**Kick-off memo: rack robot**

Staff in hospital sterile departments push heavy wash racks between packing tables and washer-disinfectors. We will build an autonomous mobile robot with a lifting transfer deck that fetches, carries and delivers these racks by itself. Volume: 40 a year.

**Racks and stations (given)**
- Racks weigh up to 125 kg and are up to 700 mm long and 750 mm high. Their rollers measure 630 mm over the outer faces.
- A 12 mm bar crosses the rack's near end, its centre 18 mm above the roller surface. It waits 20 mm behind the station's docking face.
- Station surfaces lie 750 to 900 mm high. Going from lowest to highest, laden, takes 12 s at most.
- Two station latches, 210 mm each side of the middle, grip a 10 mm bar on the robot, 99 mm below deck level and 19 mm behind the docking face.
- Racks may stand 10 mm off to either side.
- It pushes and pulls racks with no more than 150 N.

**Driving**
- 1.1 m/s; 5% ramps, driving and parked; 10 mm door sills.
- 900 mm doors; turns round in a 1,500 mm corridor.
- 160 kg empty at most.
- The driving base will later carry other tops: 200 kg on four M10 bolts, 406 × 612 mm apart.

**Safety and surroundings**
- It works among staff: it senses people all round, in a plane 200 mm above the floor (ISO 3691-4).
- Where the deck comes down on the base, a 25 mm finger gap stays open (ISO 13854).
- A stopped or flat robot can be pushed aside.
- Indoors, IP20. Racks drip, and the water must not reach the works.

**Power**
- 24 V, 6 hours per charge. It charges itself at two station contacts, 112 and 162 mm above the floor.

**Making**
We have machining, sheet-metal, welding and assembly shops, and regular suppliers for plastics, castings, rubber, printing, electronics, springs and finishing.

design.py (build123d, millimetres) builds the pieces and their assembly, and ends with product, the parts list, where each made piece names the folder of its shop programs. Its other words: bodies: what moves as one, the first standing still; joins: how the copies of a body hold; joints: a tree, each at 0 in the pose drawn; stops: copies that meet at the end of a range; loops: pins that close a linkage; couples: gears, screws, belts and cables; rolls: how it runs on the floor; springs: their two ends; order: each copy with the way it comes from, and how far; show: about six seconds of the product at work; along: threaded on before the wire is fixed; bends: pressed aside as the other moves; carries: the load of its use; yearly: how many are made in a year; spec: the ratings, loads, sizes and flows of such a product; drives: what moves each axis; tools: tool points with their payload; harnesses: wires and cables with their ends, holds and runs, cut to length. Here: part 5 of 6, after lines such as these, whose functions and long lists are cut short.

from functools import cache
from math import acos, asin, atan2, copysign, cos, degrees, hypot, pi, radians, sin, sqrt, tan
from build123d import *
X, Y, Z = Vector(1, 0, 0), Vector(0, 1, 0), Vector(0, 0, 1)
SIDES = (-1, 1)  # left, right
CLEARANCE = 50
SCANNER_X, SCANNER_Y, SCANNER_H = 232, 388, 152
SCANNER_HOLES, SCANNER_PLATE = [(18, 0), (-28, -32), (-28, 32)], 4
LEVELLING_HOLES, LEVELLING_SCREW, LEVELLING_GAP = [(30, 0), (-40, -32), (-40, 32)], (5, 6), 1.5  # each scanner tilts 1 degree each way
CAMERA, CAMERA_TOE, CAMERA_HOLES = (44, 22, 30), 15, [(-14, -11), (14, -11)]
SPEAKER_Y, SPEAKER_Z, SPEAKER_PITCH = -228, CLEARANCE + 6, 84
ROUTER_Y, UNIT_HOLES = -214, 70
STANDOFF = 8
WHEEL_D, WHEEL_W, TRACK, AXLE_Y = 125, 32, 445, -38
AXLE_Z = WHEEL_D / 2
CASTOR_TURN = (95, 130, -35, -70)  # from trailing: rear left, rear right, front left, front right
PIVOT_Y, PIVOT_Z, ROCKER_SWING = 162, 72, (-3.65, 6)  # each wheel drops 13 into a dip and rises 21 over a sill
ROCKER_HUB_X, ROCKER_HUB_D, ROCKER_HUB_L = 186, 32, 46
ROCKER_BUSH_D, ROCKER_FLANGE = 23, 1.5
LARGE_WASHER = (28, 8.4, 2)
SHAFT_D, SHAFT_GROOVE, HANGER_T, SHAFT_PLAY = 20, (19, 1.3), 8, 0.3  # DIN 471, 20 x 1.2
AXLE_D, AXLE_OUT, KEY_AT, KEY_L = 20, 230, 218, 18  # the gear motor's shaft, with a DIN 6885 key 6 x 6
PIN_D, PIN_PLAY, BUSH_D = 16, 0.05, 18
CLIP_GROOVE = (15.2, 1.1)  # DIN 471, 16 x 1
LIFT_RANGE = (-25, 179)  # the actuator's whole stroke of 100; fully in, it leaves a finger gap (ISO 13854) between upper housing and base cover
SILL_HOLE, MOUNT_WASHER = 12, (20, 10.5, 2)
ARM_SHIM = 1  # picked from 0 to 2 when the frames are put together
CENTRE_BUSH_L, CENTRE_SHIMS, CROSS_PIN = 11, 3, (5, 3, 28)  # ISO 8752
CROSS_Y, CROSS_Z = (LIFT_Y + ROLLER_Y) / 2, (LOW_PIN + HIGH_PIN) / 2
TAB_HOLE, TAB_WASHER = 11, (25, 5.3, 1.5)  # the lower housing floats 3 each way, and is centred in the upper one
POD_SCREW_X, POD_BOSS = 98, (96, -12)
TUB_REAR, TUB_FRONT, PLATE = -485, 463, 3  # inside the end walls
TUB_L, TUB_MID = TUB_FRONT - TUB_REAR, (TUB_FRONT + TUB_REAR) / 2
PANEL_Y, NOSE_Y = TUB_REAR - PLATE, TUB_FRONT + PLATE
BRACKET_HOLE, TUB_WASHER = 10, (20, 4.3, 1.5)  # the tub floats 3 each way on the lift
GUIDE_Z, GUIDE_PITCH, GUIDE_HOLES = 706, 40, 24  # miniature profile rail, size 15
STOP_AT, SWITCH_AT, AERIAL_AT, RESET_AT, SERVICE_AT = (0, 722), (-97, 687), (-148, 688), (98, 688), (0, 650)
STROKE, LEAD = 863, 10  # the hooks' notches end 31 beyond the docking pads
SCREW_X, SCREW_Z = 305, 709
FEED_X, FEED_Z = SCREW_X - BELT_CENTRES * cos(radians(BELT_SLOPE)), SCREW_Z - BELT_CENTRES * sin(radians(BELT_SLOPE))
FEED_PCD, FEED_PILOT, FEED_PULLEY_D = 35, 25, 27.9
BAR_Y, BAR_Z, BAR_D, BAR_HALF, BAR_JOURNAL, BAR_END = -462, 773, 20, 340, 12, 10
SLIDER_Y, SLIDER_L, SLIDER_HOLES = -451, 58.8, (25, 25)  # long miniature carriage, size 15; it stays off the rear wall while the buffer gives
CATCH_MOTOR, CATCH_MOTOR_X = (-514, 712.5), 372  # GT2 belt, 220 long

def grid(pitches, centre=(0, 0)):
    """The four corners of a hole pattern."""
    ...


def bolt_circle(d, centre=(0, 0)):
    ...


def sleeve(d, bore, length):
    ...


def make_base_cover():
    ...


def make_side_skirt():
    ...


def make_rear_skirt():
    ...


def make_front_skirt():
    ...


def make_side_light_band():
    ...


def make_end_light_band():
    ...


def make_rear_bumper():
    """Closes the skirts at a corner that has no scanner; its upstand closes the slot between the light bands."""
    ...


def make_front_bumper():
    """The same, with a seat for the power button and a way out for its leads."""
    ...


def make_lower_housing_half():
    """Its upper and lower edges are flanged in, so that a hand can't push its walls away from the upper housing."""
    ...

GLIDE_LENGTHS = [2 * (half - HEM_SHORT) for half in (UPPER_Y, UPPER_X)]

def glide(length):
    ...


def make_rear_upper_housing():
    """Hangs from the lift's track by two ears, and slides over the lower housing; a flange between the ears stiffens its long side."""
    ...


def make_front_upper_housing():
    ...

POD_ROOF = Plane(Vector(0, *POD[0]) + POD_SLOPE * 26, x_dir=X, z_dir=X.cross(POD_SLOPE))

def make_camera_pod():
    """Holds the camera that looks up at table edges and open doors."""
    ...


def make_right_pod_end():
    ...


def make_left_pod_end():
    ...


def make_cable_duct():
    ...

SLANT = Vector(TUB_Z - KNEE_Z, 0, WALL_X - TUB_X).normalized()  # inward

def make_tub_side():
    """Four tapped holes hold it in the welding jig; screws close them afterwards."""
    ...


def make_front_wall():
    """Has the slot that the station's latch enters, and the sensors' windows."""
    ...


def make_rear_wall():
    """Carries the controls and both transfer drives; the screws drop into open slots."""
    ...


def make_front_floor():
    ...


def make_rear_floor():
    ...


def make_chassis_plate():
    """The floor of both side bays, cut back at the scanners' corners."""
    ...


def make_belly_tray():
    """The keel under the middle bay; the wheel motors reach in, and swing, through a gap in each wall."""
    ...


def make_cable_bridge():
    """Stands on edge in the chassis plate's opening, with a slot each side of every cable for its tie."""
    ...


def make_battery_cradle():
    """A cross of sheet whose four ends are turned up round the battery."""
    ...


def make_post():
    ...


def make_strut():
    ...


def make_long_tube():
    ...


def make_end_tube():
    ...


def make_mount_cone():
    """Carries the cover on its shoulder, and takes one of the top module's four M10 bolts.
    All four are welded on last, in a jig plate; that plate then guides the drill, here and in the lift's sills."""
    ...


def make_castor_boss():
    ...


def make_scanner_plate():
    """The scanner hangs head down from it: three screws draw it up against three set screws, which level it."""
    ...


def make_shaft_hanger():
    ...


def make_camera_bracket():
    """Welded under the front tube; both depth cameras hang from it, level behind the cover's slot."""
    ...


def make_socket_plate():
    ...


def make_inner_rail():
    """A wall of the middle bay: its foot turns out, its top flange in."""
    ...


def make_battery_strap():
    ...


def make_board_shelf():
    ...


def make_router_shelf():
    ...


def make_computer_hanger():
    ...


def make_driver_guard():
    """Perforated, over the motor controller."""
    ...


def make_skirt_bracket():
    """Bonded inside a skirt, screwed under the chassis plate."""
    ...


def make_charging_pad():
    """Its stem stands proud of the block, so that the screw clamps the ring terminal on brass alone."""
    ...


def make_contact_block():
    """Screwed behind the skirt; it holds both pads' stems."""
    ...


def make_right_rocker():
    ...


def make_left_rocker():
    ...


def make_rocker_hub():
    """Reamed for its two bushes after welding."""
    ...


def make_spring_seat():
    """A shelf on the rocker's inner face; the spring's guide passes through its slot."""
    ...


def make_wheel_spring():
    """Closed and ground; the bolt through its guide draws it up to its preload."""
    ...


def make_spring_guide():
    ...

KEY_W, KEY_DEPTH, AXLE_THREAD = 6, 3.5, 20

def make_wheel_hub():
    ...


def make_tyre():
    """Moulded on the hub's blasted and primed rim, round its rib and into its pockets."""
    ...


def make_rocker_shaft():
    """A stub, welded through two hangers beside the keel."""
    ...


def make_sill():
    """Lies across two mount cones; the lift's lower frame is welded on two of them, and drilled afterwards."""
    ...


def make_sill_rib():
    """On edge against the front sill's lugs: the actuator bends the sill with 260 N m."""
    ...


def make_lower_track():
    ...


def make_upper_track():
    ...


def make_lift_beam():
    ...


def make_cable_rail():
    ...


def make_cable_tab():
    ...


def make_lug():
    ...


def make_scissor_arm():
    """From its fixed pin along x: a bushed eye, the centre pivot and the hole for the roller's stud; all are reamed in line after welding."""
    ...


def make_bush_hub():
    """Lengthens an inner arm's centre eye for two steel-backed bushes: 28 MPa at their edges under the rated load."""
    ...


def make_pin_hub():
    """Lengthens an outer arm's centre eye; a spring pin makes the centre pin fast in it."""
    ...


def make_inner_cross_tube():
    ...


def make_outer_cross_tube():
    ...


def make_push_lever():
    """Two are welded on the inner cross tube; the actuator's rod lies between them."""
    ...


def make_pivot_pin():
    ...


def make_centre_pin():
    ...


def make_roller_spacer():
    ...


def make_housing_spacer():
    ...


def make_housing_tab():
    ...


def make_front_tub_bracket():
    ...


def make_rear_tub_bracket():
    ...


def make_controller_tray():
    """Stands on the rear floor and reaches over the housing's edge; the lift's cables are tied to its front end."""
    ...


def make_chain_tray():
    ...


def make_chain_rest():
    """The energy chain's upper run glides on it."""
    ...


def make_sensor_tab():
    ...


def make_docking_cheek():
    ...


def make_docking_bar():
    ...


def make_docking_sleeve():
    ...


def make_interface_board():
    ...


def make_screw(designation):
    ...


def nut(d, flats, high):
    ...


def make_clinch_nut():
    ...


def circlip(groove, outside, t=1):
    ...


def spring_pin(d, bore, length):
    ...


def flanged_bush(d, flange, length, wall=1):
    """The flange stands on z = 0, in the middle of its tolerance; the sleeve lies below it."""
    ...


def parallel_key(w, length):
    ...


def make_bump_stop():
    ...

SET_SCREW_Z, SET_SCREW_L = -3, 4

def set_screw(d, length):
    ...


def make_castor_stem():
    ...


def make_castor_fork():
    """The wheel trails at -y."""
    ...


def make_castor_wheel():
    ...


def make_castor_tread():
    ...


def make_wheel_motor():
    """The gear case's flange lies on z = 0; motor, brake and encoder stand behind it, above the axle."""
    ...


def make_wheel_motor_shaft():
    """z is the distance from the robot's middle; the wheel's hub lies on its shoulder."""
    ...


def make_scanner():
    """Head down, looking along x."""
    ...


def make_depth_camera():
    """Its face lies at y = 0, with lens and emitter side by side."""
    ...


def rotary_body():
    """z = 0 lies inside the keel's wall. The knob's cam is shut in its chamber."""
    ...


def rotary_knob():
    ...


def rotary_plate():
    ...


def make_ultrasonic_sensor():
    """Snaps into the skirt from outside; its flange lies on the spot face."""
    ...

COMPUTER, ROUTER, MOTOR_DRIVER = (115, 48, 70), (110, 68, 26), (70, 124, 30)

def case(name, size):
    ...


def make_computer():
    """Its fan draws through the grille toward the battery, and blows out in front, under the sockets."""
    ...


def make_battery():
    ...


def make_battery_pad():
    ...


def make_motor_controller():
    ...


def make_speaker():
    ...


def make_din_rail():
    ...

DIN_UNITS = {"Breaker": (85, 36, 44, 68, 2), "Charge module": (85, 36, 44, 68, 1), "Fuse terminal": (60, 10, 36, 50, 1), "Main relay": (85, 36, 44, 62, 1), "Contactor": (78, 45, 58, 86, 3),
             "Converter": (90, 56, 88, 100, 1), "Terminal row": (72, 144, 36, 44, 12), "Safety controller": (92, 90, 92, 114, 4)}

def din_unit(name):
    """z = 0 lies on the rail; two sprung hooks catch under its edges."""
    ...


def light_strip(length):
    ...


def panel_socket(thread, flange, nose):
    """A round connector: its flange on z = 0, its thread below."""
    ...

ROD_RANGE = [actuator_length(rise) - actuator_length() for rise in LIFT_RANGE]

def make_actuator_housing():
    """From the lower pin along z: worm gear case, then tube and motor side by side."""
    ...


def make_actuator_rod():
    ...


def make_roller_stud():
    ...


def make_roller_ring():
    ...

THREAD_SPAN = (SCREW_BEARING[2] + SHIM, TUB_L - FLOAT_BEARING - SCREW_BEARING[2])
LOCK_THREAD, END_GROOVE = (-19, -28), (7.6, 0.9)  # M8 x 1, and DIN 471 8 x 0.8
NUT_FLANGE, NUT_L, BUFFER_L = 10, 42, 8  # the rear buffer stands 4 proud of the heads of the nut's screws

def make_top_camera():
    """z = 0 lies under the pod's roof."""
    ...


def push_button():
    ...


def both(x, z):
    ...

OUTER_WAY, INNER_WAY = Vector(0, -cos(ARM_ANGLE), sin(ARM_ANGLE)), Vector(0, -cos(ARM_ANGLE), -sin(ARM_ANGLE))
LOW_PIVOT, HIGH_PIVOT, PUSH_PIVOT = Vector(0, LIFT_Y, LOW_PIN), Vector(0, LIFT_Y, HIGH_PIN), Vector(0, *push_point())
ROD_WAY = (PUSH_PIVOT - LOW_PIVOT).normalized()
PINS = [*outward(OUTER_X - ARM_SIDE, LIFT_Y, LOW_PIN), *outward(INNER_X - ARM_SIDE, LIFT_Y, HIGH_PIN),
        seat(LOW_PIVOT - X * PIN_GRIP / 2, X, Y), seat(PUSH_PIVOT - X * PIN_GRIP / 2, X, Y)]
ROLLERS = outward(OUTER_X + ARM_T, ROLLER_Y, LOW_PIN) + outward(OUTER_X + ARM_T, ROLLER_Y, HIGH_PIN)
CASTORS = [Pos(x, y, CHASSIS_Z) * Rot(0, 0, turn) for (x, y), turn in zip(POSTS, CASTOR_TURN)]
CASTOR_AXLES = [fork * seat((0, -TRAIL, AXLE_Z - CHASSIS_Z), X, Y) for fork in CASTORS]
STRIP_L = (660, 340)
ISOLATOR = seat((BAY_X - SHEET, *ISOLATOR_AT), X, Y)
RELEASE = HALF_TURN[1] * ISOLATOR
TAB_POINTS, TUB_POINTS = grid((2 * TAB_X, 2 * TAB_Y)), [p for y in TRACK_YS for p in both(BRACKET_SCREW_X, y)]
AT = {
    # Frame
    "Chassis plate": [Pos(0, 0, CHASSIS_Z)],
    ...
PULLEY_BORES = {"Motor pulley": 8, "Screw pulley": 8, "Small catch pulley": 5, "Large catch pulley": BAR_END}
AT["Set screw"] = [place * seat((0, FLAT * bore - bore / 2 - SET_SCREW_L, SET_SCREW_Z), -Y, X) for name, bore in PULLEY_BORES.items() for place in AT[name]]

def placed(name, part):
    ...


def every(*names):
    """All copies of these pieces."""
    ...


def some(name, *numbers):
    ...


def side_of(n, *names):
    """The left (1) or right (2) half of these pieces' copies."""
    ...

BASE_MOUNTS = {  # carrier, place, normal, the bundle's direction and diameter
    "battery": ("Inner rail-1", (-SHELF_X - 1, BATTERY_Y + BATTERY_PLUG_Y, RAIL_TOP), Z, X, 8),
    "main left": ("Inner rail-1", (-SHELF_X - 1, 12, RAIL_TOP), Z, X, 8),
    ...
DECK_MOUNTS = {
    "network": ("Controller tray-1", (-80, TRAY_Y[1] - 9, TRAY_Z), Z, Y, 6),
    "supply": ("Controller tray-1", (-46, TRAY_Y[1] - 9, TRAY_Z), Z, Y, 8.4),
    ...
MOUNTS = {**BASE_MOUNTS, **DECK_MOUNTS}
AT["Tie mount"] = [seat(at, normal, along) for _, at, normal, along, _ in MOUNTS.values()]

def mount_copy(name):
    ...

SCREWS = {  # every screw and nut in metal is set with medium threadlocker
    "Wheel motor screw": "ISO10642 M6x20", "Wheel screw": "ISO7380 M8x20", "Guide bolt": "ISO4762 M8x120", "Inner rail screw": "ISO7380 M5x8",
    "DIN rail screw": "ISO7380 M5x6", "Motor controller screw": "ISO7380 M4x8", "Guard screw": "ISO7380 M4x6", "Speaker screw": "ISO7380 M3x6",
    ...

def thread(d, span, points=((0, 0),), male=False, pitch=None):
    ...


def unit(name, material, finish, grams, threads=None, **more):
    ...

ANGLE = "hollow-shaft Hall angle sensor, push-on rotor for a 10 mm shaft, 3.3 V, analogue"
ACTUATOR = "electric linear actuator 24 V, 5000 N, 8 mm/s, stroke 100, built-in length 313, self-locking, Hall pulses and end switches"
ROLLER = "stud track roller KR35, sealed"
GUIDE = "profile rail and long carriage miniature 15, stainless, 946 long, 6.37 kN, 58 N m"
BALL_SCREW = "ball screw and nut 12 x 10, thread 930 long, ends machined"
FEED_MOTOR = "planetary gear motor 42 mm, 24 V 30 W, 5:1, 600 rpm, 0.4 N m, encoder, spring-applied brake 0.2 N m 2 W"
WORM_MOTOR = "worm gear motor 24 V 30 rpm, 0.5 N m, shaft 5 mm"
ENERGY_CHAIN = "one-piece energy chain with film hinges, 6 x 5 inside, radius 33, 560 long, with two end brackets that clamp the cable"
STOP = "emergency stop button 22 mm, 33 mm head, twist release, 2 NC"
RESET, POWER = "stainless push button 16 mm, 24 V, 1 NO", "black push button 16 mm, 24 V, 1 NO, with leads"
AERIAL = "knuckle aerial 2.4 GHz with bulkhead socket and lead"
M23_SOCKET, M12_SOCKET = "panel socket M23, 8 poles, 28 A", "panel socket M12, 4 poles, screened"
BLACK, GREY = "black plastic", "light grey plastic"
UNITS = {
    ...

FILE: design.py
    "Terminal row": unit("row of 12 plain and fused terminal blocks for DIN rail, 41 A", "PA6", "#d07a3a plastic", 450),
    "Safety controller": unit("modular safety controller for DIN rail, with a speed monitor for two encoders, 24 V, PL e", "PA6", "#e8c414 plastic", 620),
    "Motor controller": unit("two-channel brushless motor controller 24 V, 2 x 30 A, with short-circuit brake relay", "aluminium", "aluminium", 480),
    "Speaker": unit("loudspeaker 66 mm, 8 ohm 5 W", "steel", "black paint", 140),
    "Battery": unit("lithium NMC battery 24 V 45 Ah with protection board, thermistor and fuse", "ABS", "#2462a8 plastic", 8500),
    "Computer": unit("mini computer 24 V 35 W, cooled by its own fan, for air to 55 C", "aluminium", "dark grey paint", 700, thread(4, (0, 8), both(UNIT_HOLES / 2, 0))),
    "Router": unit("dual-band Wi-Fi router 24 V 7 W", "ABS", GREY, 220, thread(4, (0, 8), both(UNIT_HOLES / 2, 0))),
    "Scanner": unit("safety laser scanner 270 degrees, 24 V 8 W, PL d, four field sets, range data by Ethernet", "aluminium", "black paint", 1200, thread(5, (SCANNER_H, SCANNER_H - 9), SCANNER_HOLES)),
    "Depth camera": unit("time-of-flight depth camera, USB 5 V 3.5 W", "aluminium", "black paint", 55, thread(3, (CAMERA[2] / 2, CAMERA[2] / 2 - 6), CAMERA_HOLES)),
    "Top camera": unit("time-of-flight camera, USB 5 V 2.5 W", "aluminium", "#555a66 paint", 90, thread(3, (0, -6), both(POD_SCREW_X, 0))),
    "Ultrasonic sensor": unit("snap-in ultrasonic sensor 16 mm, 5 V", "PA6", "#9aa0a8 plastic", 8),
    "Side LED strip": unit("self-adhesive addressable LED strip 24 V 8 W, 660 long", "silicone", "white plastic", 25),
    "End LED strip": unit("self-adhesive addressable LED strip 24 V 4 W, 340 long", "silicone", "white plastic", 13),
    "Power socket": unit(M23_SOCKET, "brass", "nickel", 45, thread(20, (0, -14), male=True, pitch=1.5)),
    "Power socket nut": unit(M23_SOCKET, "brass", "nickel", 6, thread(20, (0, 4), pitch=1.5)),
    "Data socket": unit(M12_SOCKET, "brass", "nickel", 22, thread(16, (0, -14), male=True, pitch=1.5)),
    "Data socket nut": unit(M12_SOCKET, "brass", "nickel", 4, thread(16, (0, 4), pitch=1.5)),
    "Rocker bush": unit("flanged polymer bush 20 x 23 x 16.5", "acetal", "#d8c890 plastic", 3),
    "Arm shim": unit("shim washer DIN 988, 16 x 22 x 1", "steel", "bright steel", 1.4),
    "Arm bush": unit("flanged polymer bush 16 x 18 x 9", "acetal", "#d8c890 plastic", 1),
    "Centre bush": unit("flanged composite bush 16 x 18 x 12, flange 24, steel-backed PTFE, 140 MPa", "steel", "grey steel", 6),
    "Hub spring pin": unit("slotted spring pin 5 x 28, heavy duty", "spring steel", "blackened spring steel", 2.7),
    "Bar bush": unit("flanged polymer bush 12 x 14 x 12", "acetal", "#d8c890 plastic", 1),
    "Roller stud": unit(ROLLER, "bearing steel", "bright steel", 100, thread(16, (-15.5, -32.5), male=True, pitch=1.5)),
    "Roller ring": unit(ROLLER, "bearing steel", "bright steel", 70),
    "Actuator housing": unit(ACTUATOR, "aluminium", "dark grey paint", 2100),
    "Actuator rod": unit(ACTUATOR, "stainless steel", "chrome", 560),
    "Guide rail": unit(GUIDE, "stainless steel", "stainless steel", 1000),
    "Guide slider": unit(GUIDE, "stainless steel", "stainless steel", 92, thread(3, (16, 12), grid(SLIDER_HOLES))),
    "Ball screw": unit(BALL_SCREW, "bearing steel", "bright steel", 760, thread(12, THREAD_SPAN, male=True, pitch=LEAD) + thread(8, LOCK_THREAD, male=True, pitch=1)),
    "Ball nut": unit(BALL_SCREW, "bearing steel", "grey steel", 170, thread(12, (NUT_FLANGE, NUT_FLANGE - NUT_L), pitch=LEAD)),
    "Bearing shim": unit("shim washer DIN 988, 16 x 22 x 0.5", "steel", "bright steel", 0.7),
    "Block washer": unit("large washer 3.2 x 9 x 0.8", "stainless steel", "stainless steel", 0.35),
    "Tub washer": unit("penny washer 4.3 x 20 x 1.5", "stainless steel", "stainless steel", 3.5),
    "Tab washer": unit("penny washer 5.3 x 25 x 1.5", "steel", "zinc steel", 5.5),
    "Cap sleeve": unit("spacer sleeve 4.2 x 6 x 6", "stainless steel", "stainless steel", 0.7),
    "Rear buffer": unit("rubber buffer ring 22 x 14 x 8", "rubber", "black rubber", 2.2),
    "Front buffer": unit("rubber buffer ring 22 x 14 x 8", "rubber", "black rubber", 2.2),
    "Transfer motor": unit(FEED_MOTOR, "steel", "black paint", 790, thread(4, (0, -8), bolt_circle(FEED_PCD))),
    "Transfer motor shaft": unit(FEED_MOTOR, "steel", "bright steel", 16),
    "Motor pulley": unit("timing pulley HTD 3M, 30 teeth, 9 mm belt, bore 8, short hub", "aluminium", "aluminium", 24),
    "Screw pulley": unit("timing pulley HTD 3M, 30 teeth, 9 mm belt, bore 8, long hub", "aluminium", "aluminium", 25),
    "Transfer belt": unit("timing belt HTD 3M, 9 wide, endless, 360 long", "rubber", "black rubber", 8, flexible=True),
    "Energy chain": unit(ENERGY_CHAIN, "PA6", BLACK, 22, flexible=True),
    "Chain end": unit(ENERGY_CHAIN, "PA6", BLACK, 2),
    "Catch motor": unit(WORM_MOTOR, "zinc", "zinc steel", 130),
    "Catch motor shaft": unit(WORM_MOTOR, "steel", "bright steel", 4.5),
    "Small catch pulley": unit("timing pulley GT2, 20 teeth, 6 mm belt, bore 5, short hub", "aluminium", "aluminium", 6),
    "Large catch pulley": unit("timing pulley GT2, 40 teeth, 6 mm belt, bore 10, short hub", "aluminium", "aluminium", 16),
    "Catch belt": unit("timing belt GT2, 6 wide, endless, 220 long", "rubber", "black rubber", 2, flexible=True),
    "Angle sensor": unit(ANGLE, "PBT", BLACK, 5),
    "Angle rotor": unit(ANGLE, "PBT", BLACK, 1),
    "Stop body": unit(STOP, "PA6", "#e8b414 plastic", 42, thread(22, (0, -14), male=True, pitch=1.5)),
    "Stop head": unit(STOP, "PA6", "#c8281a plastic", 14),
    "Stop nut": unit(STOP, "PA6", GREY, 4, thread(22, (0, 5), pitch=1.5)),
    "Reset button": unit(RESET, "stainless steel", "stainless steel", 16, thread(16, (0, -14), male=True, pitch=1)),
    "Reset nut": unit(RESET, "brass", "nickel", 4, thread(16, (0, 4), pitch=1)),
    "Power button": unit(POWER, "aluminium", "black paint", 10, thread(16, (0, -14), male=True, pitch=1)),
    "Power button nut": unit(POWER, "brass", "nickel", 4, thread(16, (0, 4), pitch=1)),
    "Rocker switch": unit("snap-in rocker switch 22 x 30, on - off - momentary on, 24 V 16 A", "PA6", BLACK, 14),
    "Aerial": unit(AERIAL, "ABS", BLACK, 14, thread(8, (0, -12), male=True, pitch=1)),
    "Aerial nut": unit(AERIAL, "brass", "nickel", 1.3, thread(8, (0, 3), pitch=1)),
    "RFID head": unit("RFID read head 13.56 MHz, 24 V 2 W, RS-232", "PBT", "#6a7078 plastic", 40),
    "Rack sensor": unit("diffuse light sensor 24 V 1 W", "PBT", "#6a7078 plastic", 30),
    "Docking sensor": unit("diffuse light sensor M8 x 1 with lock nut, range 20, 24 V, NPN", "stainless steel", "blackened steel", 14, thread(8, (0, -PLATE), male=True, pitch=1)),
    "Proximity switch": unit("inductive proximity switch M8 x 1 with lock nut, range 2 on all metals, 24 V, NPN", "stainless steel", "blackened steel", 14,
                             thread(8, (0, -PLATE), male=True, pitch=1)),
}
for name, bore in PULLEY_BORES.items():
    UNITS[name]["threads"] = [{"male": False, "d": 3, "pitch": 0.5, "from": [0, -bore / 2 - 4.5, SET_SCREW_Z], "to": [0, -bore / 2, SET_SCREW_Z]}]

HANDS = ((1, "left", -1), (2, "right", 1))
CORNERS = ("rear left", "rear right", "front left", "front right")
ROLLER_NAMES = ("lower left roller", "lower right roller", "upper left roller", "upper right roller")
TUB = ["Front wall", "Tub side", "Rear wall", "Front floor", "Rear floor", "Front tub bracket", "Rear tub bracket", "Controller tray", "Chain tray", "Chain rest", "Sensor tab", "Docking cheek", "Docking bar", "Docking sleeve"]

BODIES = {
    "base": ["Chassis plate-1"],
    "outer arms": [*some("Scissor arm", 1, 2), *every("Outer cross tube", "Cable tab", "Pin hub", "Centre pin", "Hub spring pin"), *some("Arm bush", 1, 2), *some("Arm shim", 1, 2),
                   *every("Arm shim")[4:], *some("Pin circlip", 7, 8), *side_of(2, "Roller stud", "Roller spacer", "Roller nut")],
    "inner arms": [*some("Scissor arm", 3, 4), *every("Inner cross tube", "Push lever", "Bush hub", "Centre bush"), *some("Arm bush", 3, 4), *some("Arm shim", 3, 4),
                   *side_of(1, "Roller stud", "Roller spacer", "Roller nut"), "Pivot pin-6", "Pin circlip-6"],
    "actuator": ["Actuator housing-1"],
    "actuator rod": ["Actuator rod-1"],
    **{name: [f"Roller ring-{k + 1}"] for k, name in enumerate(ROLLER_NAMES)},
    "deck": [*some("Lug", 7, 8, 9, 10), *some("Pivot pin", 3, 4), *some("Pin circlip", 3, 4), "Data socket-2", "Data socket nut-2", "Chain end-1", *map(mount_copy, DECK_MOUNTS), *every(
        *TUB, "Upper track", "Lift beam", "Cable rail", "Front upper housing", "Rear upper housing", "Housing spacer", "Spacer screw", "Ear screw", "Camera pod", "Left pod end", "Right pod end",
        "Pod screw", "Top camera", "Top camera screw", "Cable duct", "Side glide", "End glide", "Tub washer", "Tub screw",
        "Docking pad", "Deck pan", "Side rail", "Rail nose", "Runner", "Bearer", "Pan tab", "Pan screw", "Slant screw", "Wall screw", "Docking spacer", "Docking screw",
        "Guide rail", "Guide screw", "Bearing block", "Floating block", "Block washer", "Bearing shim", "Screw bearing outer", "Rear block screw", "Front block screw", "Rear buffer", "Front buffer",
        "Transfer motor", "Transfer motor screw", "Transfer belt", "Energy chain", "Chain screw", "Left belt cover", "Right belt cover", "Belt cover face", "Belt cover screw",
        "Controller standoff", "Module controller", "Controller screw", "Stop body", "Stop nut", "Reset button", "Reset nut", "Rocker switch", "Aerial",
        "Aerial nut", "Socket bezel", "Bezel screw", "Socket cap", "RFID head", "Rack sensor", "Window screw", "Docking sensor", "Proximity switch")],
    "stop button": ["Stop head-1"],
    "isolator": ["Isolator knob-1"],
    "brake release": ["Release knob-1"],
    "carriage": every("Guide slider", "Ball nut", "Nut holder", "Ball nut screw", "Left carriage bracket", "Right carriage bracket", "Bracket screw", "Chain anchor",
                      "Slider screw", "Left cap", "Right cap", "Cap stud", "Cap sleeve", "Cap washer", "Cap nut", "Cap magnet", "Cap face", "Tie bar", "Bar bush",
                      "Catch motor", "Catch motor screw", "Catch belt", "Angle sensor", "Angle sensor screw", "Anchor screw", "Anchor nut") + ["Chain end-2"],
    "catch": [*every("Catch bar", "Hook", "Stop pin", "Large catch pulley", "Angle rotor"), "Set screw-6"],
    "catch motor": ["Catch motor shaft-1", "Small catch pulley-1", "Set screw-5"],
}


def joint(name, kind, on, moves, at, axis, span=None, **more):
    return {"name": name, "type": kind, "on": on, "moves": moves, "at": list(at), "axis": list(axis), **({"range": list(span)} if span else {}), **more}


JOINTS = [
    joint("lift", "slide", "base", "deck", HIGH_PIVOT, Z, LIFT_RANGE),
    joint("outer arms", "hinge", "base", "outer arms", LOW_PIVOT, -X),
    joint("inner arms", "hinge", "outer arms", "inner arms", (0, CROSS_Y, CROSS_Z), X),
    joint("actuator", "hinge", "base", "actuator", LOW_PIVOT, -X),
    joint("actuator rod", "slide", "actuator", "actuator rod", PUSH_PIVOT, ROD_WAY, ROD_RANGE),
    *[joint(name, "hinge", "inner arms" if k < 2 else "outer arms", name, ROLLERS[k].position, X) for k, name in enumerate(ROLLER_NAMES)],
    joint("transfer", "slide", "deck", "carriage", (0, BAR_Y, GUIDE_Z), Y, (0, STROKE)),
    joint("catch", "hinge", "carriage", "catch", (0, BAR_Y, BAR_Z), X, (0, 90)),
    joint("catch motor", "hinge", "carriage", "catch motor", (CATCH_MOTOR_X, *CATCH_MOTOR), X),
    joint("stop button", "slide", "deck", "stop button", (STOP_AT[0], PANEL_Y, STOP_AT[1]), Y, (0, 5), holds_by=["Stop body-1", "Stop head-1"]),
    joint("isolator", "hinge", "base", "isolator", ISOLATOR.position, X, (0, 90), holds_by=["Isolator body-1", "Isolator knob-1"]),
    joint("brake release", "hinge", "base", "brake release", RELEASE.position, -X, (0, 90), holds_by=["Release body-1", "Release knob-1"]),
]
COUPLES = [{"follows": "catch motor", "drive": "catch", "between": ["Small catch pulley-1", "Large catch pulley-1"], "belt": "Catch belt-1"}]
for n, hand, s in HANDS:
    BODIES[f"{hand} rocker"] = [f"{hand.title()} rocker-1", *some("Rocker bush", n, n + 2), *side_of(n, "Rocker hub", "Spring seat", "Wheel motor", "Wheel motor screw")]
    BODIES[f"{hand} wheel"] = side_of(n, "Wheel motor shaft", "Hub key", "Wheel hub", "Tyre", "Wheel washer", "Wheel screw")
    BODIES[f"{hand} screw"] = [f"Ball screw-{n}", f"Screw pulley-{n}", f"Set screw-{n + 2}", f"Screw lock nut-{n}", f"Bearing circlip-{n}", *some("Screw bearing inner", n, n + 2)]
    BODIES[f"{hand} transfer motor"] = [f"Transfer motor shaft-{n}", f"Motor pulley-{n}", f"Set screw-{n}"]
    JOINTS += [joint(f"{hand} rocker", "hinge", "base", f"{hand} rocker", (s * (ROCKER_HUB_X + ROCKER_HUB_L / 2), PIVOT_Y, PIVOT_Z), -X, ROCKER_SWING),
               joint(f"{hand} wheel", "hinge", f"{hand} rocker", f"{hand} wheel", (s * TRACK / 2, AXLE_Y, AXLE_Z), -X),
               joint(f"{hand} screw", "hinge", "deck", f"{hand} screw", (s * SCREW_X, TUB_REAR, SCREW_Z), -Y),
               joint(f"{hand} transfer motor", "hinge", "deck", f"{hand} transfer motor", (s * FEED_X, TUB_REAR, FEED_Z), -Y)]
    COUPLES += [{"follows": f"{hand} screw", "drive": "transfer", "ratio": 360 / LEAD, "between": [f"Ball screw-{n}", f"Ball nut-{n}"], "unit": True},
                {"follows": f"{hand} transfer motor", "drive": f"{hand} screw", "between": [f"Motor pulley-{n}", f"Screw pulley-{n}"], "belt": f"Transfer belt-{n}"}]
for k, corner in enumerate(CORNERS):
    BODIES[f"{corner} fork"], BODIES[f"{corner} castor"] = [f"Castor fork-{k + 1}"], [f"Castor wheel-{k + 1}", f"Castor tread-{k + 1}"]
    JOINTS += [joint(f"{corner} swivel", "hinge", "base", f"{corner} fork", CASTORS[k].position, Z),
               joint(f"{corner} castor", "hinge", f"{corner} fork", f"{corner} castor", CASTOR_AXLES[k].position, Plane(CASTOR_AXLES[k]).z_dir)]


def joined(how, copies, to):
    """Each copy to its partner; a shorter list of partners is shared out in runs."""
    return [[copy, to[k * len(to) // len(copies)], how] for k, copy in enumerate(copies)]


SKIRTS, ROCKERS = [*every("Side skirt"), "Front skirt-1", "Rear skirt-1"], ["Left rocker-1", "Right rocker-1"]
JOINS = [
    # MAG welds in the base's frame and the lift
    *joined("weld", every("Belly tray", "Cable bridge", "Castor boss", "Post", "Strut", "Shaft hanger"), ["Chassis plate-1"]),
    *joined("weld", every("Mount cone"), every("Post")),
    *joined("weld", every("Post"), every("End tube")),
    *joined("weld", some("Post", 1, 3, 2, 4), every("Long tube")), *joined("weld", every("Strut"), every("Long tube")),
    *joined("weld", every("Scanner plate"), some("Post", 3, 2)),
    *joined("weld", every("Rocker hub"), ROCKERS), *joined("weld", every("Spring seat"), ROCKERS),
    *joined("weld", every("Camera bracket", "Socket plate"), ["End tube-2"]),
    *joined("weld", every("Shaft hanger"), every("Rocker shaft")),
    ["Battery cradle-1", "Belly tray-1", "weld"],
    *[[track, sill, "weld"] for track in every("Lower track") for sill in every("Sill")],
    *[[track, beam, "weld"] for track in every("Upper track", "Cable rail") for beam in every("Lift beam")],
    *joined("weld", every("Lug")[:6], ["Sill-1"]),
    *joined("weld", ["Sill-1", *every("Lug")[:6]], ["Sill rib-1"]),
    *joined("weld", every("Lug")[6:], ["Lift beam-2"]),
    *[[tube, arm, "weld"] for tube in every("Outer cross tube") for arm in some("Scissor arm", 1, 2)],
    *[[tube, arm, "weld"] for tube in every("Inner cross tube") for arm in some("Scissor arm", 3, 4)],
    *joined("weld", every("Pin hub", "Bush hub"), every("Scissor arm")),
    *joined("weld", every("Cable tab"), ["Outer cross tube-1"]),
    *joined("weld", every("Push lever"), ["Inner cross tube-1"]),
    # TIG welds in housings, tub, pan and catch
    ["Lower housing half-1", "Lower housing half-2", "weld"], ["Front upper housing-1", "Rear upper housing-1", "weld"],
    *joined("weld", every("Housing tab"), every("Lower housing half")),
    *joined("weld", [*every("Tub side", "Front floor", "Chain tray", "Docking cheek", "Front tub bracket"), "Sensor tab-2"], ["Front wall-1"]),
    *joined("weld", [*every("Tub side", "Rear floor", "Rear tub bracket"), *some("Sensor tab", 1, 3)], ["Rear wall-1"]),
    ["Controller tray-1", "Rear floor-1", "weld"], *joined("weld", every("Chain tray", "Chain rest"), ["Tub side-2"]),
    *joined("weld", every("Docking cheek", "Docking sleeve"), ["Docking bar-1"]),
    *joined("weld", every("Side rail", "Pan tab"), ["Deck pan-1"]), *joined("weld", every("Rail nose"), every("Side rail")),
    *[[bearer, runner, "weld"] for bearer in every("Bearer") for runner in every("Runner")],
    *joined("weld", every("Hook"), ["Catch bar-1"]),
    # Pressed in. Bushes and dowels are sold oversize and clinch parts swage the sheet; these are drawn at their holes' size
    *joined("press", some("Rocker bush", 1, 3, 2, 4), every("Rocker hub")),
    *joined("press", every("Arm bush"), every("Scissor arm")),

    *joined("press", every("Centre bush"), some("Scissor arm", 3, 4) + every("Bush hub")),
    *joined("press", every("Hub spring pin"), every("Pin hub")), *joined("press", every("Hub spring pin"), every("Centre pin")),
    *joined("press", every("Stop pin"), ["Catch bar-1"]),
    *joined("press", some("Screw bearing outer", 1, 2), every("Bearing block")),
    *joined("press", some("Screw bearing inner", 1, 3, 2, 4), every("Ball screw")),
    *joined("press", every("Clinch nut"), every("Inner rail")),
    *joined("press", every("Speaker standoff"), ["Belly tray-1"]),
    *joined("press", every("Interface standoff"), ["Board shelf-1"]),
    *joined("press", every("Controller standoff"), ["Controller tray-1"]),
    *joined("press", every("Cap stud"), every("Left carriage bracket", "Right carriage bracket")),
    ["Angle rotor-1", "Catch bar-1", "press"],
    *joined("overmould", every("Tyre"), every("Wheel hub")),
    # Clipped on
    *joined("snap", every("Pin circlip", "Bearing circlip"), every("Pivot pin", "Centre pin", "Ball screw")),
    *joined("snap", every("Shaft circlip"), every("Rocker shaft")),
    *joined("snap", every("Breaker", "Charge module", "Fuse terminal", "Main relay"), ["DIN rail-1"]),
    *joined("snap", every("Contactor"), ["DIN rail-2"]),
    *joined("snap", every("Converter", "Terminal row", "Safety controller"), some("DIN rail", 3, 4, 5)),
    *joined("snap", every("Ultrasonic sensor"), ["Front skirt-1"]),
    ["Rocker switch-1", "Rear wall-1", "snap"], ["Socket cap-1", "Socket bezel-1", "snap"],
    # Bonded with methacrylate, the pan with MS polymer; strips, glides, mounts and pads by their own tape
    *joined("glue", every("Skirt bracket"), SKIRTS),
    *joined("glue", every("Side light band", "End light band"), SKIRTS),
    *joined("glue", every("Side LED strip", "End LED strip"), every("Side light band", "End light band")),
    *joined("glue", every("Tie mount"), [carrier for carrier, *_ in MOUNTS.values()]),
    *joined("glue", every("Rear buffer", "Front buffer"), every("Bearing block", "Floating block")),
    *[join for name in ("Side glide", "End glide") for join in joined("glue", every(name), every("Rear upper housing", "Front upper housing"))],
    *joined("glue", every("Docking pad"), ["Front wall-1"]),
    *joined("glue", every("Left pod end", "Right pod end"), ["Camera pod-1"]),
    *joined("glue", every("Belt cover face", "Bar bush"), every("Left belt cover", "Right belt cover", "Left cap", "Right cap")),
    *joined("glue", every("Cap magnet"), every("Left cap", "Right cap")),
    *joined("glue", every("Runner", "Bearer"), ["Deck pan-1"]),
    *joined("glue", every("Charging pad"), ["Contact block-1"]),
    ["Battery pad-1", "Battery strap-1", "glue"], ["Tie bar-1", "Left cap-1", "glue"],
    ["Cable duct-1", "Front upper housing-1", "glue"],
    # The cover lies on the cones' shoulders, free to grow; the lift's sills keep it there
    *[["Base cover-1", cone, "rests"] for cone in every("Mount cone")],
    # Prised off to reach the catch's drive
    *joined("magnet", every("Cap magnet"), every("Cap face")),
]


def put(what, way=Z, travel=60):
    """A step that brings a copy, a group, a list of copies or all copies of a piece."""
    copies = what if isinstance(what, list) else every(what) if what in AT else [what]
    return {"put": copies, "from": list(way), "travel": travel}


def moved_in(what, *path):
    return {"put": put(what)["put"], "path": [list(move) for move in path]}


def group(name, first, *steps):
    return {"group": name, "steps": [{"put": put(first)["put"]}, *steps]}


def from_sides(name, travel=60, way=1):
    """A piece's copies from their own side of the robot, or with way -1 from its middle."""
    return [put([copy for copy, place in zip(every(name), AT[name]) if place.position.X * s > 0], X * s * way, travel) for s in SIDES]


def pinned(*numbers):
    """Pivot pins from their heads' side, then their circlips."""
    ways = {k: Plane(PINS[k - 1]).z_dir for k in numbers}
    return [step for k, way in ways.items() for step in (put(f"Pivot pin-{k}", -way, 40), put(f"Pin circlip-{k}", way, 8))]


def castor_step(k):
    return put([f"Castor {part}-{k}" for part in ("stem", "fork", "wheel", "tread")], -Z, 30)


def wheel_drive_steps(n, hand, s):
    def mine(*names):
        return side_of(n, *names)

    out = X * s
    return [
        group(f"{hand} wheel", mine("Wheel hub"), {"put": mine("Tyre"), "in_place": "poured"}),  # the tyre is moulded on
        group(f"{hand} drive", ROCKERS[n - 1], put(mine("Rocker hub"), out), put(mine("Spring seat"), -out), put(f"Rocker bush-{n}", -out), put(f"Rocker bush-{n + 2}", out),
              put(mine("Wheel motor", "Wheel motor shaft"), -out), put(mine("Wheel motor screw"), out), put(mine("Hub key"), Y * s), put(f"@{hand} wheel", out),
              put(mine("Wheel washer"), out), put(mine("Wheel screw"), out)),
        put(f"@{hand} drive", out, 260), put(f"Shaft circlip-{n}", out),
        put(mine("Wheel spring"), -out, 45), *[put(mine(name), -Z, 130) for name in ("Spring guide", "Guide washer", "Guide bolt")], put(mine("Guide nut")),
    ]


def skirt_steps(k, name, out, *more):
    band, strip = every("Side light band", "End light band")[k], every("Side LED strip", "End LED strip")[k]
    return [group(name, SKIRTS[k], put(some("Skirt bracket", 2 * k + 1, 2 * k + 2), -out), *more, put(band), put(strip, -out)), put(f"@{name}", out, 90)]


def guide_screw_steps(n, s):
    """The slider is pushed forward for the rail's last two screws."""
    screws = side_of(n, "Guide screw")[::-s]
    return [put(screws[:-2], X * s), {**put(screws[-2:], X * s), "aside": {f"Guide slider-{n}": [0, 90, 0]}}]


def screw_steps(n, hand, s):
    fixed, floating = ([f"Screw bearing outer-{k}", f"Screw bearing inner-{k}"] for k in (n, n + 2))
    return [group(f"{hand} fixed bearing", f"Bearing block-{n}", put(fixed, -Y), put(f"Bearing shim-{n}", -Y), put(f"Rear buffer-{n}", Y)),
            group(f"{hand} floating block", f"Floating block-{n}", put(f"Front buffer-{n}", -Y)),
            group(f"{hand} screw", side_of(n, "Ball screw", "Ball nut"), put(f"Nut holder-{n}", Y, TUB_L), put(side_of(n, "Ball nut screw"), -Y),
                  put(f"@{hand} fixed bearing", -Y), put(f"@{hand} floating block", Y), put(floating, Y), put(f"Bearing circlip-{n}", Y)), put(f"@{hand} screw")]


def cap_nut_steps(n, s):
    return [put(side_of(n, name), X * s) for name in ("Cap sleeve", "Cap washer", "Cap nut")]


ORDER = [
    # The frame, welded and coated
    {"put": ["Chassis plate-1"]}, put("Castor boss"), group("belly", "Belly tray", put("Speaker standoff", -Z), put("Battery cradle", Z, 120)), put("@belly", -Z),
    put("Shaft hanger", -Z), put("Rocker shaft-1", -X, 140), put("Rocker shaft-2", X, 140),
    put(every("Post", "Cable bridge")), put("Strut"), put("Long tube"), put("End tube"), put("Mount cone"), put("Scanner plate-1", Y - X), put("Scanner plate-2", X - Y),
    put("Camera bracket", Y), put("Socket plate", Y),
    # Running gear
    moved_in(["Isolator body-1", "Isolator knob-1"], -X * 25, Y * 70), put("Isolator plate", X, 30), put("Isolator screw", X, 20),
    moved_in(["Release body-1", "Release knob-1"], X * 25, -Y * 70), put("Release plate", -X, 30), put("Release screw", -X, 20),
    *map(castor_step, (1, 2, 3, 4)), put("Bump stop", -Z),
    *[step for hand in HANDS for step in wheel_drive_steps(*hand)],
    # Sensors and bays
    put("Levelling screw"), put("Scanner-1", Y - X, 120), put("Scanner-2", X - Y, 120), put("Scanner screw"), put("Depth camera", Y), put("Camera screw"),
    put("Power socket"), put("Power socket nut", -Z, 20), put(some("Data socket", 1, 3)), moved_in(some("Data socket nut", 1, 3), -Z * 14, Y * 90),
    put("Speaker", Z, 300), put("Speaker screw", Z, 300),
    *[step for n, hand, s in HANDS for step in (group(f"{hand} rail", f"Inner rail-{n}", put(side_of(n, "Clinch nut"), -Z, 20)), put(f"@{hand} rail", Z, 200))],
    put("Inner rail screw", Z, 200), put("DIN rail", Z, 200), put("DIN rail screw", Z, 200),
    *[moved_in(mount_copy(name), MOUNTS[name][2] * 30, Z * 260) if "brake" in name else put(mount_copy(name), MOUNTS[name][2], 8) for name in BASE_MOUNTS],
    *[put(name, Z, 200) for name in ("Motor controller", "Motor controller screw")],
    moved_in("Driver guard-1", Z * 50, -X * 160), put("Guard screw", Z, 120), put(every(*DIN_UNITS), Z, 200),
    put("Battery", Z, 300), group("strap", "Battery strap", put("Battery pad", -Z)), put("@strap", Z, 90),
    group("computer", "Computer hanger", put("Computer", Z, 90), put("Computer screw", -Z)), put("@computer", Z, 150),
    group("router", "Router shelf", put("Router"), put("Router screw", -Z)), put("@router", Z, 90),
    group("interface", "Board shelf", put("Interface standoff", -Z), put("Interface board"), put("Interface screw")), put("@interface", Z, 90),
    put("Shelf screw", Z, 90),
    # Skirts and cover
    group("front bumper", "Front bumper", put("Power button", X + Y), moved_in("Power button nut", (X + Y) * -16.5, -Z * 40)),
    put("@front bumper", X + Y), put("Rear bumper", -X - Y), put("Bumper screw", -Z, 20),
    *skirt_steps(0, "right skirt", X), *skirt_steps(1, "left skirt", -X), *skirt_steps(3, "rear skirt", -Y),
    *skirt_steps(2, "front skirt", Y, put("Ultrasonic sensor", Y), put("Charging pad", Y), put("Contact block", -Y), put("Contact screw", Y), put("Pad screw", -Y)),
    put("Skirt screw", -Z, 20), put("Base cover", Z, 140),
    # The lift, built on a bench
    group("inner arms", "Inner cross tube", *from_sides("Push lever", 150), put("Scissor arm-3", -X), put("Scissor arm-4", X), *from_sides("Bush hub", way=-1),
          put(["Arm bush-3", *some("Centre bush", 1, 4)], -X), put(["Arm bush-4", *some("Centre bush", 2, 3)], X)),
    group("outer arms", "Outer cross tube", put("Cable tab"), put("Scissor arm-1", -X), put("Scissor arm-2", X), *from_sides("Pin hub"), put("Arm bush-1", X), put("Arm bush-2", -X)),
    group("scissors", "@outer arms", put("@inner arms", INNER_WAY, 420), *map(put, every("Arm shim")[4:]), *from_sides("Centre pin", 70), put("Hub spring pin", Z, 40),
          put("Pin circlip-7", X, 8), put("Pin circlip-8", -X, 8), put(some("Roller spacer", 1, 2), -Y),
          *from_sides("Roller stud"), *from_sides("Roller ring"), put("Roller spacer-3", X), put("Roller spacer-4", -X), *from_sides("Roller nut", 30, -1)),
    group("upper frame", "Upper track", put("Lift beam"), put([*every("Lug")[6:], "Cable rail-1"], -Z)),
    group("lift", "Sill", put(every("Lug")[:6]), put("Sill rib"), put("Lower track"), moved_in("@scissors", -Y * 100, Z * 60), put(some("Arm shim", 1, 2)), *pinned(1, 2),
          put(["Actuator housing-1", "Actuator rod-1"], Z, 120), *pinned(5, 6), moved_in("@upper frame", Y * 150, Z * 60), put(some("Arm shim", 3, 4), -Z), *pinned(3, 4)),
    put("@lift"), put("Mount washer"), put("Mount bolt"),
    # Housings
    group("lower housing", "Lower housing half-1", put("Lower housing half-2", -X - Y), put("Housing tab", -Z)), put("@lower housing", Z, 420),
    *[moved_in(copy, Z * 30, X * -copysign(6, x), Z * 350) for copy, (x, y) in zip(every("Tab washer"), TAB_POINTS)], put("Tab screw"),
    group("pod", "Camera pod", moved_in("Top camera-1", POD_ROOF.z_dir * -4, -Y * 50), put("Top camera screw", POD_ROOF.z_dir), put("Left pod end", -X), put("Right pod end", X)),
    group("upper housing", "Front upper housing", put("Rear upper housing", -X - Y), put(every("Side glide", "End glide"), -Z), put("@pod", Y), put("Pod screw", -Y), put("Cable duct", Y)),
    put("@upper housing", Z, 360), put("Housing spacer"), *[moved_in(some("Spacer screw", n, n + 2), X * s * -34, Y * 12, Z * 80) for n, hand, s in HANDS],
    *from_sides("Ear screw"),
    # The tub
    group("docking bar", "Docking bar", *from_sides("Docking sleeve", 150), *[put(f"Docking spacer-{n}", X * s, 100) for n, hand, s in HANDS],
          put("Docking screw", Y, 20), *from_sides("Docking cheek")),
    group("tray", "Controller tray", put("Controller standoff", -Z)),
    group("tub", "Front wall", put("@docking bar", -Y), put("Front floor", -Y), put(["Sensor tab-2", *every("Front tub bracket")], -Y), put("Tub side", -Y), put("Chain tray", -Y, 600),
          put("Chain rest"), put("Rear wall", -Y), put("Rear floor", -Z), put([*some("Sensor tab", 1, 3), *every("Rear tub bracket")], Y), put("@tray", Z, 150),
          *[put(side_of(n, "Slant screw"), Vector(-s * SLANT.X, 0, -SLANT.Z), 20) for n, hand, s in HANDS], *from_sides("Wall screw", 20)),
    put("@tub", Z, 160), put("Tub washer"), put("Tub screw"),
    # Transfer drives
    *[put(side_of(n, "Guide rail", "Guide slider"), X * s) for n, hand, s in HANDS], *[step for n, hand, s in HANDS for step in guide_screw_steps(n, s)],
    *[moved_in(side_of(n, "Transfer motor", "Transfer motor shaft"), Y * 26, Z * 10, X * s * -62, Z * 130) for n, hand, s in HANDS], put("Transfer motor screw", -Y),
    *[step for hand in HANDS for step in screw_steps(*hand)], put(some("Block washer", 1, 2, 3, 4), -Y, 20), put("Rear block screw", -Y, 20),
    *[moved_in(copies, -Y * 30, X * s * -14, Z * 70) for n, hand, s in HANDS for copies in (some("Block washer", 2 * n + 3, 2 * n + 4), side_of(n, "Front block screw"))],
    put("Docking pad", Y), *from_sides("Proximity switch", 12, -1),
    *[moved_in(mount_copy(name), MOUNTS[name][2] * 8, Z * 140) for name in DECK_MOUNTS],
    group("chain", every("Energy chain", "Chain end"), put("Anchor nut", -Z, 10)), put("@chain", Z, 120), put("Chain screw"), put("Chain anchor"),
    put(every("Motor pulley", "Screw pulley"), -Y), put("Screw lock nut", -Y), put(some("Set screw", 1, 2, 3, 4), -Z, 20), {"put": every("Transfer belt"), "in_place": "wound"},  # laid on slack
    *[step for n, hand, s in HANDS for step in (group(f"{hand} bracket", f"{hand.title()} carriage bracket", put(side_of(n, "Cap stud"), X * -s, 20)), put(f"@{hand} bracket"))],
    *from_sides("Slider screw"), put("Bracket screw"), put("Anchor screw"),
    put(every("Left belt cover", "Right belt cover"), -Y), put("Belt cover screw", Y, 20), put("Belt cover face", -Y),
    # Controls and sensors
    put(["Stop body-1", "Stop head-1"], -Y), put(["Reset button-1", "Rocker switch-1", "Aerial-1", "Data socket-2"], -Y),
    moved_in(["Stop nut-1", "Reset nut-1", "Data socket nut-2"], Y * 42, Z * 120), moved_in("Aerial nut", Y * 25, X * 20, Z * 90), put("Socket bezel", -Y), put("Bezel screw", Y, 20), put("Socket cap", -Y),
    put(every("RFID head", "Rack sensor"), -Y, 30), put("Window screw", -Y, 20), moved_in("Docking sensor", -Y * 40, X * 36, Z * 90),
    put("Module controller", Z, 130), put("Controller screw", Z, 130),
    # Pan, bars and caps. For service the pan is tilted up in front and drawn out from under the bars, with the hooks raised.
    group("pan frame", "Bearer", *from_sides("Runner")), group("pan", "Deck pan", put("Side rail"), put("Rail nose"), put("Pan tab", -Z), put("@pan frame", -Z)), put("@pan"),
    put(some("Pan screw", 1, 2), -Y), put(some("Pan screw", 3, 4), Y),
    group("catch", "Catch bar", *from_sides("Hook", 250), put("Stop pin", -Y)),
    group("left cap", "Left cap", put("Bar bush-1", X), put(side_of(1, "Cap magnet"), -X), put("Tie bar", X)),
    moved_in("@left cap", -X * 16, Z * 70), *cap_nut_steps(1, -1), put("@catch", X, 90),
    group("right cap", "Right cap", put("Bar bush-2", -X), put(side_of(2, "Cap magnet"), X)), put("@right cap", X, 90), *cap_nut_steps(2, 1),
    put("Large catch pulley", X), put("Set screw-6", -Z, 20),
    group("catch motor", ["Catch motor-1", "Catch motor shaft-1"], put("Small catch pulley", -X), put("Set screw-5", -Z)), put("@catch motor", X),
    {"put": ["Catch belt-1"], "in_place": "wound"},  # laid on while the motor is loose
    put("Catch motor screw", X), put(["Angle sensor-1", "Angle rotor-1"], X), put("Angle sensor screw", X), *from_sides("Cap face"),
]
TRAILING = {f"{corner} swivel": -turn for corner, turn in zip(CORNERS, CASTOR_TURN)}


def rolled(way):
    return {"roll": way, **{f"{corner} castor": -degrees(way / AXLE_Z) for corner in CORNERS}}


if __name__ == "__main__":
    assembly = Compound(children=[
        *placed("Chassis plate", make_chassis_plate()),  # Chassis plate
        *placed("Belly tray", make_belly_tray()),  # Belly tray
        *placed("Cable bridge", make_cable_bridge()),  # Cable bridge
        *placed("Battery cradle", make_battery_cradle()),  # Battery cradle
        *placed("Castor boss", make_castor_boss()),  # Castor boss
        *placed("Post", make_post()),  # Post
        *placed("Strut", make_strut()),  # Strut
        *placed("Long tube", make_long_tube()),  # Long tube
        *placed("End tube", make_end_tube()),  # End tube
        *placed("Mount cone", make_mount_cone()),  # Mount cone
        *placed("Scanner plate", make_scanner_plate()),  # Scanner plate
        *placed("Shaft hanger", make_shaft_hanger()),  # Shaft hanger
        *placed("Camera bracket", make_camera_bracket()),  # Camera bracket
        *placed("Socket plate", make_socket_plate()),  # Socket plate
        *placed("Castor stem", make_castor_stem()),  # Castor stem
        *placed("Castor fork", make_castor_fork()),  # Castor fork
        *placed("Castor wheel", make_castor_wheel()),  # Castor wheel
        *placed("Castor tread", make_castor_tread()),  # Castor tread
        *placed("Rocker shaft", make_rocker_shaft()),  # Rocker shaft
        *placed("Left rocker", make_left_rocker()),  # Left rocker
        *placed("Right rocker", make_right_rocker()),  # Right rocker
        *placed("Rocker hub", make_rocker_hub()),  # Rocker hub
        *placed("Spring seat", make_spring_seat()),  # Spring seat
        *placed("Rocker bush", flanged_bush(SHAFT_D, 30, 15, ROCKER_FLANGE)),  # Rocker bush
        *placed("Shaft circlip", circlip(SHAFT_GROOVE[0], 24, 1.2)),  # Shaft circlip
        *placed("Wheel motor", make_wheel_motor()),  # Wheel motor
        *placed("Wheel motor shaft", make_wheel_motor_shaft()),  # Wheel motor shaft
        *placed("Wheel motor screw", make_screw(SCREWS["Wheel motor screw"])),  # Wheel motor screw
        *placed("Hub key", parallel_key(KEY_W, KEY_L)),  # Hub key
        *placed("Wheel hub", make_wheel_hub()),  # Wheel hub
        *placed("Tyre", make_tyre()),  # Tyre
        *placed("Wheel washer", sleeve(*LARGE_WASHER)),  # Wheel washer
        *placed("Wheel screw", make_screw(SCREWS["Wheel screw"])),  # Wheel screw
        *placed("Bump stop", make_bump_stop()),  # Bump stop
        *placed("Wheel spring", make_wheel_spring()),  # Wheel spring
        *placed("Spring guide", make_spring_guide()),  # Spring guide
        *placed("Guide washer", sleeve(*LARGE_WASHER)),  # Guide washer
        *placed("Guide bolt", make_screw(SCREWS["Guide bolt"])),  # Guide bolt
        *placed("Guide nut", nut(8, 13, 6.8)),  # Guide nut
        *placed("Inner rail", make_inner_rail()),  # Inner rail
        *placed("Clinch nut", make_clinch_nut()),  # Clinch nut
        *placed("Inner rail screw", make_screw(SCREWS["Inner rail screw"])),  # Inner rail screw
        *placed("DIN rail", make_din_rail()),  # DIN rail
        *placed("DIN rail screw", make_screw(SCREWS["DIN rail screw"])),  # DIN rail screw
        *placed("Isolator body", rotary_body()),  # Isolator body
        *placed("Isolator knob", rotary_knob()),  # Isolator knob
        *placed("Isolator plate", rotary_plate()),  # Isolator plate
        *placed("Isolator screw", make_screw(SCREWS["Isolator screw"])),  # Isolator screw
        *placed("Release body", rotary_body()),  # Release body
        *placed("Release knob", rotary_knob()),  # Release knob
        *placed("Release plate", rotary_plate()),  # Release plate
        *placed("Release screw", make_screw(SCREWS["Release screw"])),  # Release screw
        *placed("Breaker", din_unit("Breaker")),  # Breaker
        *placed("Charge module", din_unit("Charge module")),  # Charge module
        *placed("Fuse terminal", din_unit("Fuse terminal")),  # Fuse terminal
        *placed("Main relay", din_unit("Main relay")),  # Main relay
        *placed("Contactor", din_unit("Contactor")),  # Contactor
        *placed("Converter", din_unit("Converter")),  # Converter
        *placed("Terminal row", din_unit("Terminal row")),  # Terminal row
        *placed("Safety controller", din_unit("Safety controller")),  # Safety controller
        *placed("Motor controller", make_motor_controller()),  # Motor controller
        *placed("Motor controller screw", make_screw(SCREWS["Motor controller screw"])),  # Motor controller screw
        *placed("Driver guard", make_driver_guard()),  # Driver guard
        *placed("Guard screw", make_screw(SCREWS["Guard screw"])),  # Guard screw
        *placed("Speaker standoff", sleeve(4.2, 3, SPEAKER_Z - CLEARANCE)),  # Speaker standoff
        *placed("Speaker", make_speaker()),  # Speaker
        *placed("Speaker screw", make_screw(SCREWS["Speaker screw"])),  # Speaker screw
        *placed("Battery", make_battery()),  # Battery
        *placed("Battery strap", make_battery_strap()),  # Battery strap
        *placed("Battery pad", make_battery_pad()),  # Battery pad
        *placed("Board shelf", make_board_shelf()),  # Board shelf
        *placed("Router shelf", make_router_shelf()),  # Router shelf
        *placed("Computer hanger", make_computer_hanger()),  # Computer hanger
        *placed("Shelf screw", make_screw(SCREWS["Shelf screw"])),  # Shelf screw
        *placed("Computer", make_computer()),  # Computer
        *placed("Computer screw", make_screw(SCREWS["Computer screw"])),  # Computer screw
        *placed("Router", case("Router", ROUTER)),  # Router
        *placed("Router screw", make_screw(SCREWS["Router screw"])),  # Router screw
        *placed("Interface standoff", sleeve(4.2, 3, STANDOFF)),  # Interface standoff
        *placed("Interface board", make_interface_board()),  # Interface board
        *placed("Interface screw", make_screw(SCREWS["Interface screw"])),  # Interface screw
        *placed("Scanner", make_scanner()),  # Scanner
        *placed("Scanner screw", make_screw(SCREWS["Scanner screw"])),  # Scanner screw
        *placed("Levelling screw", set_screw(*LEVELLING_SCREW)),  # Levelling screw
        *placed("Depth camera", make_depth_camera()),  # Depth camera
        *placed("Camera screw", make_screw(SCREWS["Camera screw"])),  # Camera screw
        *placed("Power socket", panel_socket(20, 25, 23)),  # Power socket
        *placed("Power socket nut", nut(20, 24, 4)),  # Power socket nut
        *placed("Data socket", panel_socket(16, 19, 14)),  # Data socket
        *placed("Data socket nut", nut(16, 19, 4)),  # Data socket nut
        *placed("Side skirt", make_side_skirt()),  # Side skirt
        *placed("Front skirt", make_front_skirt()),  # Front skirt
        *placed("Rear skirt", make_rear_skirt()),  # Rear skirt
        *placed("Skirt bracket", make_skirt_bracket()),  # Skirt bracket
        *placed("Skirt screw", make_screw(SCREWS["Skirt screw"])),  # Skirt screw
        *placed("Side light band", make_side_light_band()),  # Side light band
        *placed("End light band", make_end_light_band()),  # End light band
        *placed("Side LED strip", light_strip(STRIP_L[0])),  # Side LED strip
        *placed("End LED strip", light_strip(STRIP_L[1])),  # End LED strip
        *placed("Ultrasonic sensor", make_ultrasonic_sensor()),  # Ultrasonic sensor
        *placed("Charging pad", make_charging_pad()),  # Charging pad
        *placed("Contact block", make_contact_block()),  # Contact block
        *placed("Contact screw", make_screw(SCREWS["Contact screw"])),  # Contact screw
        *placed("Pad screw", make_screw(SCREWS["Pad screw"])),  # Pad screw
        *placed("Front bumper", make_front_bumper()),  # Front bumper
        *placed("Rear bumper", make_rear_bumper()),  # Rear bumper
        *placed("Power button", push_button()),  # Power button
        *placed("Power button nut", nut(16, 19, 4)),  # Power button nut
        *placed("Bumper screw", make_screw(SCREWS["Bumper screw"])),  # Bumper screw
        *placed("Base cover", make_base_cover()),  # Base cover
        *placed("Sill", make_sill()),  # Sill
        *placed("Sill rib", make_sill_rib()),  # Sill rib
        *placed("Mount washer", sleeve(*MOUNT_WASHER)),  # Mount washer
        *placed("Mount bolt", make_screw(SCREWS["Mount bolt"])),  # Mount bolt
        *placed("Lower track", make_lower_track()),  # Lower track
        *placed("Upper track", make_upper_track()),  # Upper track
        *placed("Lift beam", make_lift_beam()),  # Lift beam
        *placed("Cable rail", make_cable_rail()),  # Cable rail
        *placed("Lug", make_lug()),  # Lug
        *placed("Scissor arm", make_scissor_arm()),  # Scissor arm
        *placed("Outer cross tube", make_outer_cross_tube()),  # Outer cross tube
        *placed("Inner cross tube", make_inner_cross_tube()),  # Inner cross tube
        *placed("Cable tab", make_cable_tab()),  # Cable tab
        *placed("Push lever", make_push_lever()),  # Push lever
        *placed("Pin hub", make_pin_hub()),  # Pin hub
        *placed("Bush hub", make_bush_hub()),  # Bush hub
        *placed("Arm bush", flanged_bush(PIN_D, 24, 8)),  # Arm bush
        *placed("Centre bush", flanged_bush(PIN_D, 24, CENTRE_BUSH_L)),  # Centre bush
        *placed("Arm shim", sleeve(22, PIN_D + 0.1, ARM_SHIM)),  # Arm shim
        *placed("Pivot pin", make_pivot_pin()),  # Pivot pin
        *placed("Centre pin", make_centre_pin()),  # Centre pin
        *placed("Hub spring pin", spring_pin(*CROSS_PIN)),  # Hub spring pin
        *placed("Pin circlip", circlip(CLIP_GROOVE[0], 21)),  # Pin circlip
        *placed("Roller stud", make_roller_stud()),  # Roller stud
        *placed("Roller ring", make_roller_ring()),  # Roller ring
        *placed("Roller spacer", make_roller_spacer()),  # Roller spacer
        *placed("Roller nut", nut(16, 24, 8)),  # Roller nut
        *placed("Actuator housing", make_actuator_housing()),  # Actuator housing
        *placed("Actuator rod", make_actuator_rod()),  # Actuator rod
        *placed("Lower housing half", make_lower_housing_half()),  # Lower housing half
        *placed("Housing tab", make_housing_tab()),  # Housing tab
        *placed("Tab washer", sleeve(*TAB_WASHER)),  # Tab washer
        *placed("Tab screw", make_screw(SCREWS["Tab screw"])),  # Tab screw
        *placed("Front upper housing", make_front_upper_housing()),  # Front upper housing
        *placed("Rear upper housing", make_rear_upper_housing()),  # Rear upper housing
        *placed("Side glide", glide(GLIDE_LENGTHS[0])),  # Side glide
        *placed("End glide", glide(GLIDE_LENGTHS[1])),  # End glide
        *placed("Housing spacer", make_housing_spacer()),  # Housing spacer
        *placed("Spacer screw", make_screw(SCREWS["Spacer screw"])),  # Spacer screw
        *placed("Ear screw", make_screw(SCREWS["Ear screw"])),  # Ear screw
        *placed("Camera pod", make_camera_pod()),  # Camera pod
        *placed("Right pod end", make_right_pod_end()),  # Right pod end
        *placed("Left pod end", make_left_pod_end()),  # Left pod end
        *placed("Pod screw", make_screw(SCREWS["Pod screw"])),  # Pod screw
        *placed("Top camera", make_top_camera()),  # Top camera
        *placed("Top camera screw", make_screw(SCREWS["Top camera screw"])),  # Top camera screw
        *placed("Cable duct", make_cable_duct()),  # Cable duct
        *placed("Tub side", make_tub_side()),  # Tub side
        *placed("Slant screw", make_screw(SCREWS["Slant screw"])),  # Slant screw
        *placed("Wall screw", make_screw(SCREWS["Wall screw"])),  # Wall screw
        *placed("Front wall", make_front_wall()),  # Front wall
        *placed("Rear wall", make_rear_wall()),  # Rear wall
        *placed("Front floor", make_front_floor()),  # Front floor
        *placed("Rear floor", make_rear_floor()),  # Rear floor
        *placed("Front tub bracket", make_front_tub_bracket()),  # Front tub bracket
        *placed("Rear tub bracket", make_rear_tub_bracket()),  # Rear tub bracket
        *placed("Tub washer", sleeve(*TUB_WASHER)),  # Tub washer
        *placed("Tub screw", make_screw(SCREWS["Tub screw"])),  # Tub screw
        *placed("Controller tray", make_controller_tray()),  # Controller tray
        *placed("Chain tray", make_chain_tray()),  # Chain tray
        *placed("Chain rest", make_chain_rest()),  # Chain rest
        *placed("Sensor tab", make_sensor_tab()),  # Sensor tab
        *placed("Docking cheek", make_docking_cheek()),  # Docking cheek
        *placed("Docking bar", make_docking_bar()),  # Docking bar
        *placed("Docking sleeve", make_docking_sleeve()),  # Docking sleeve
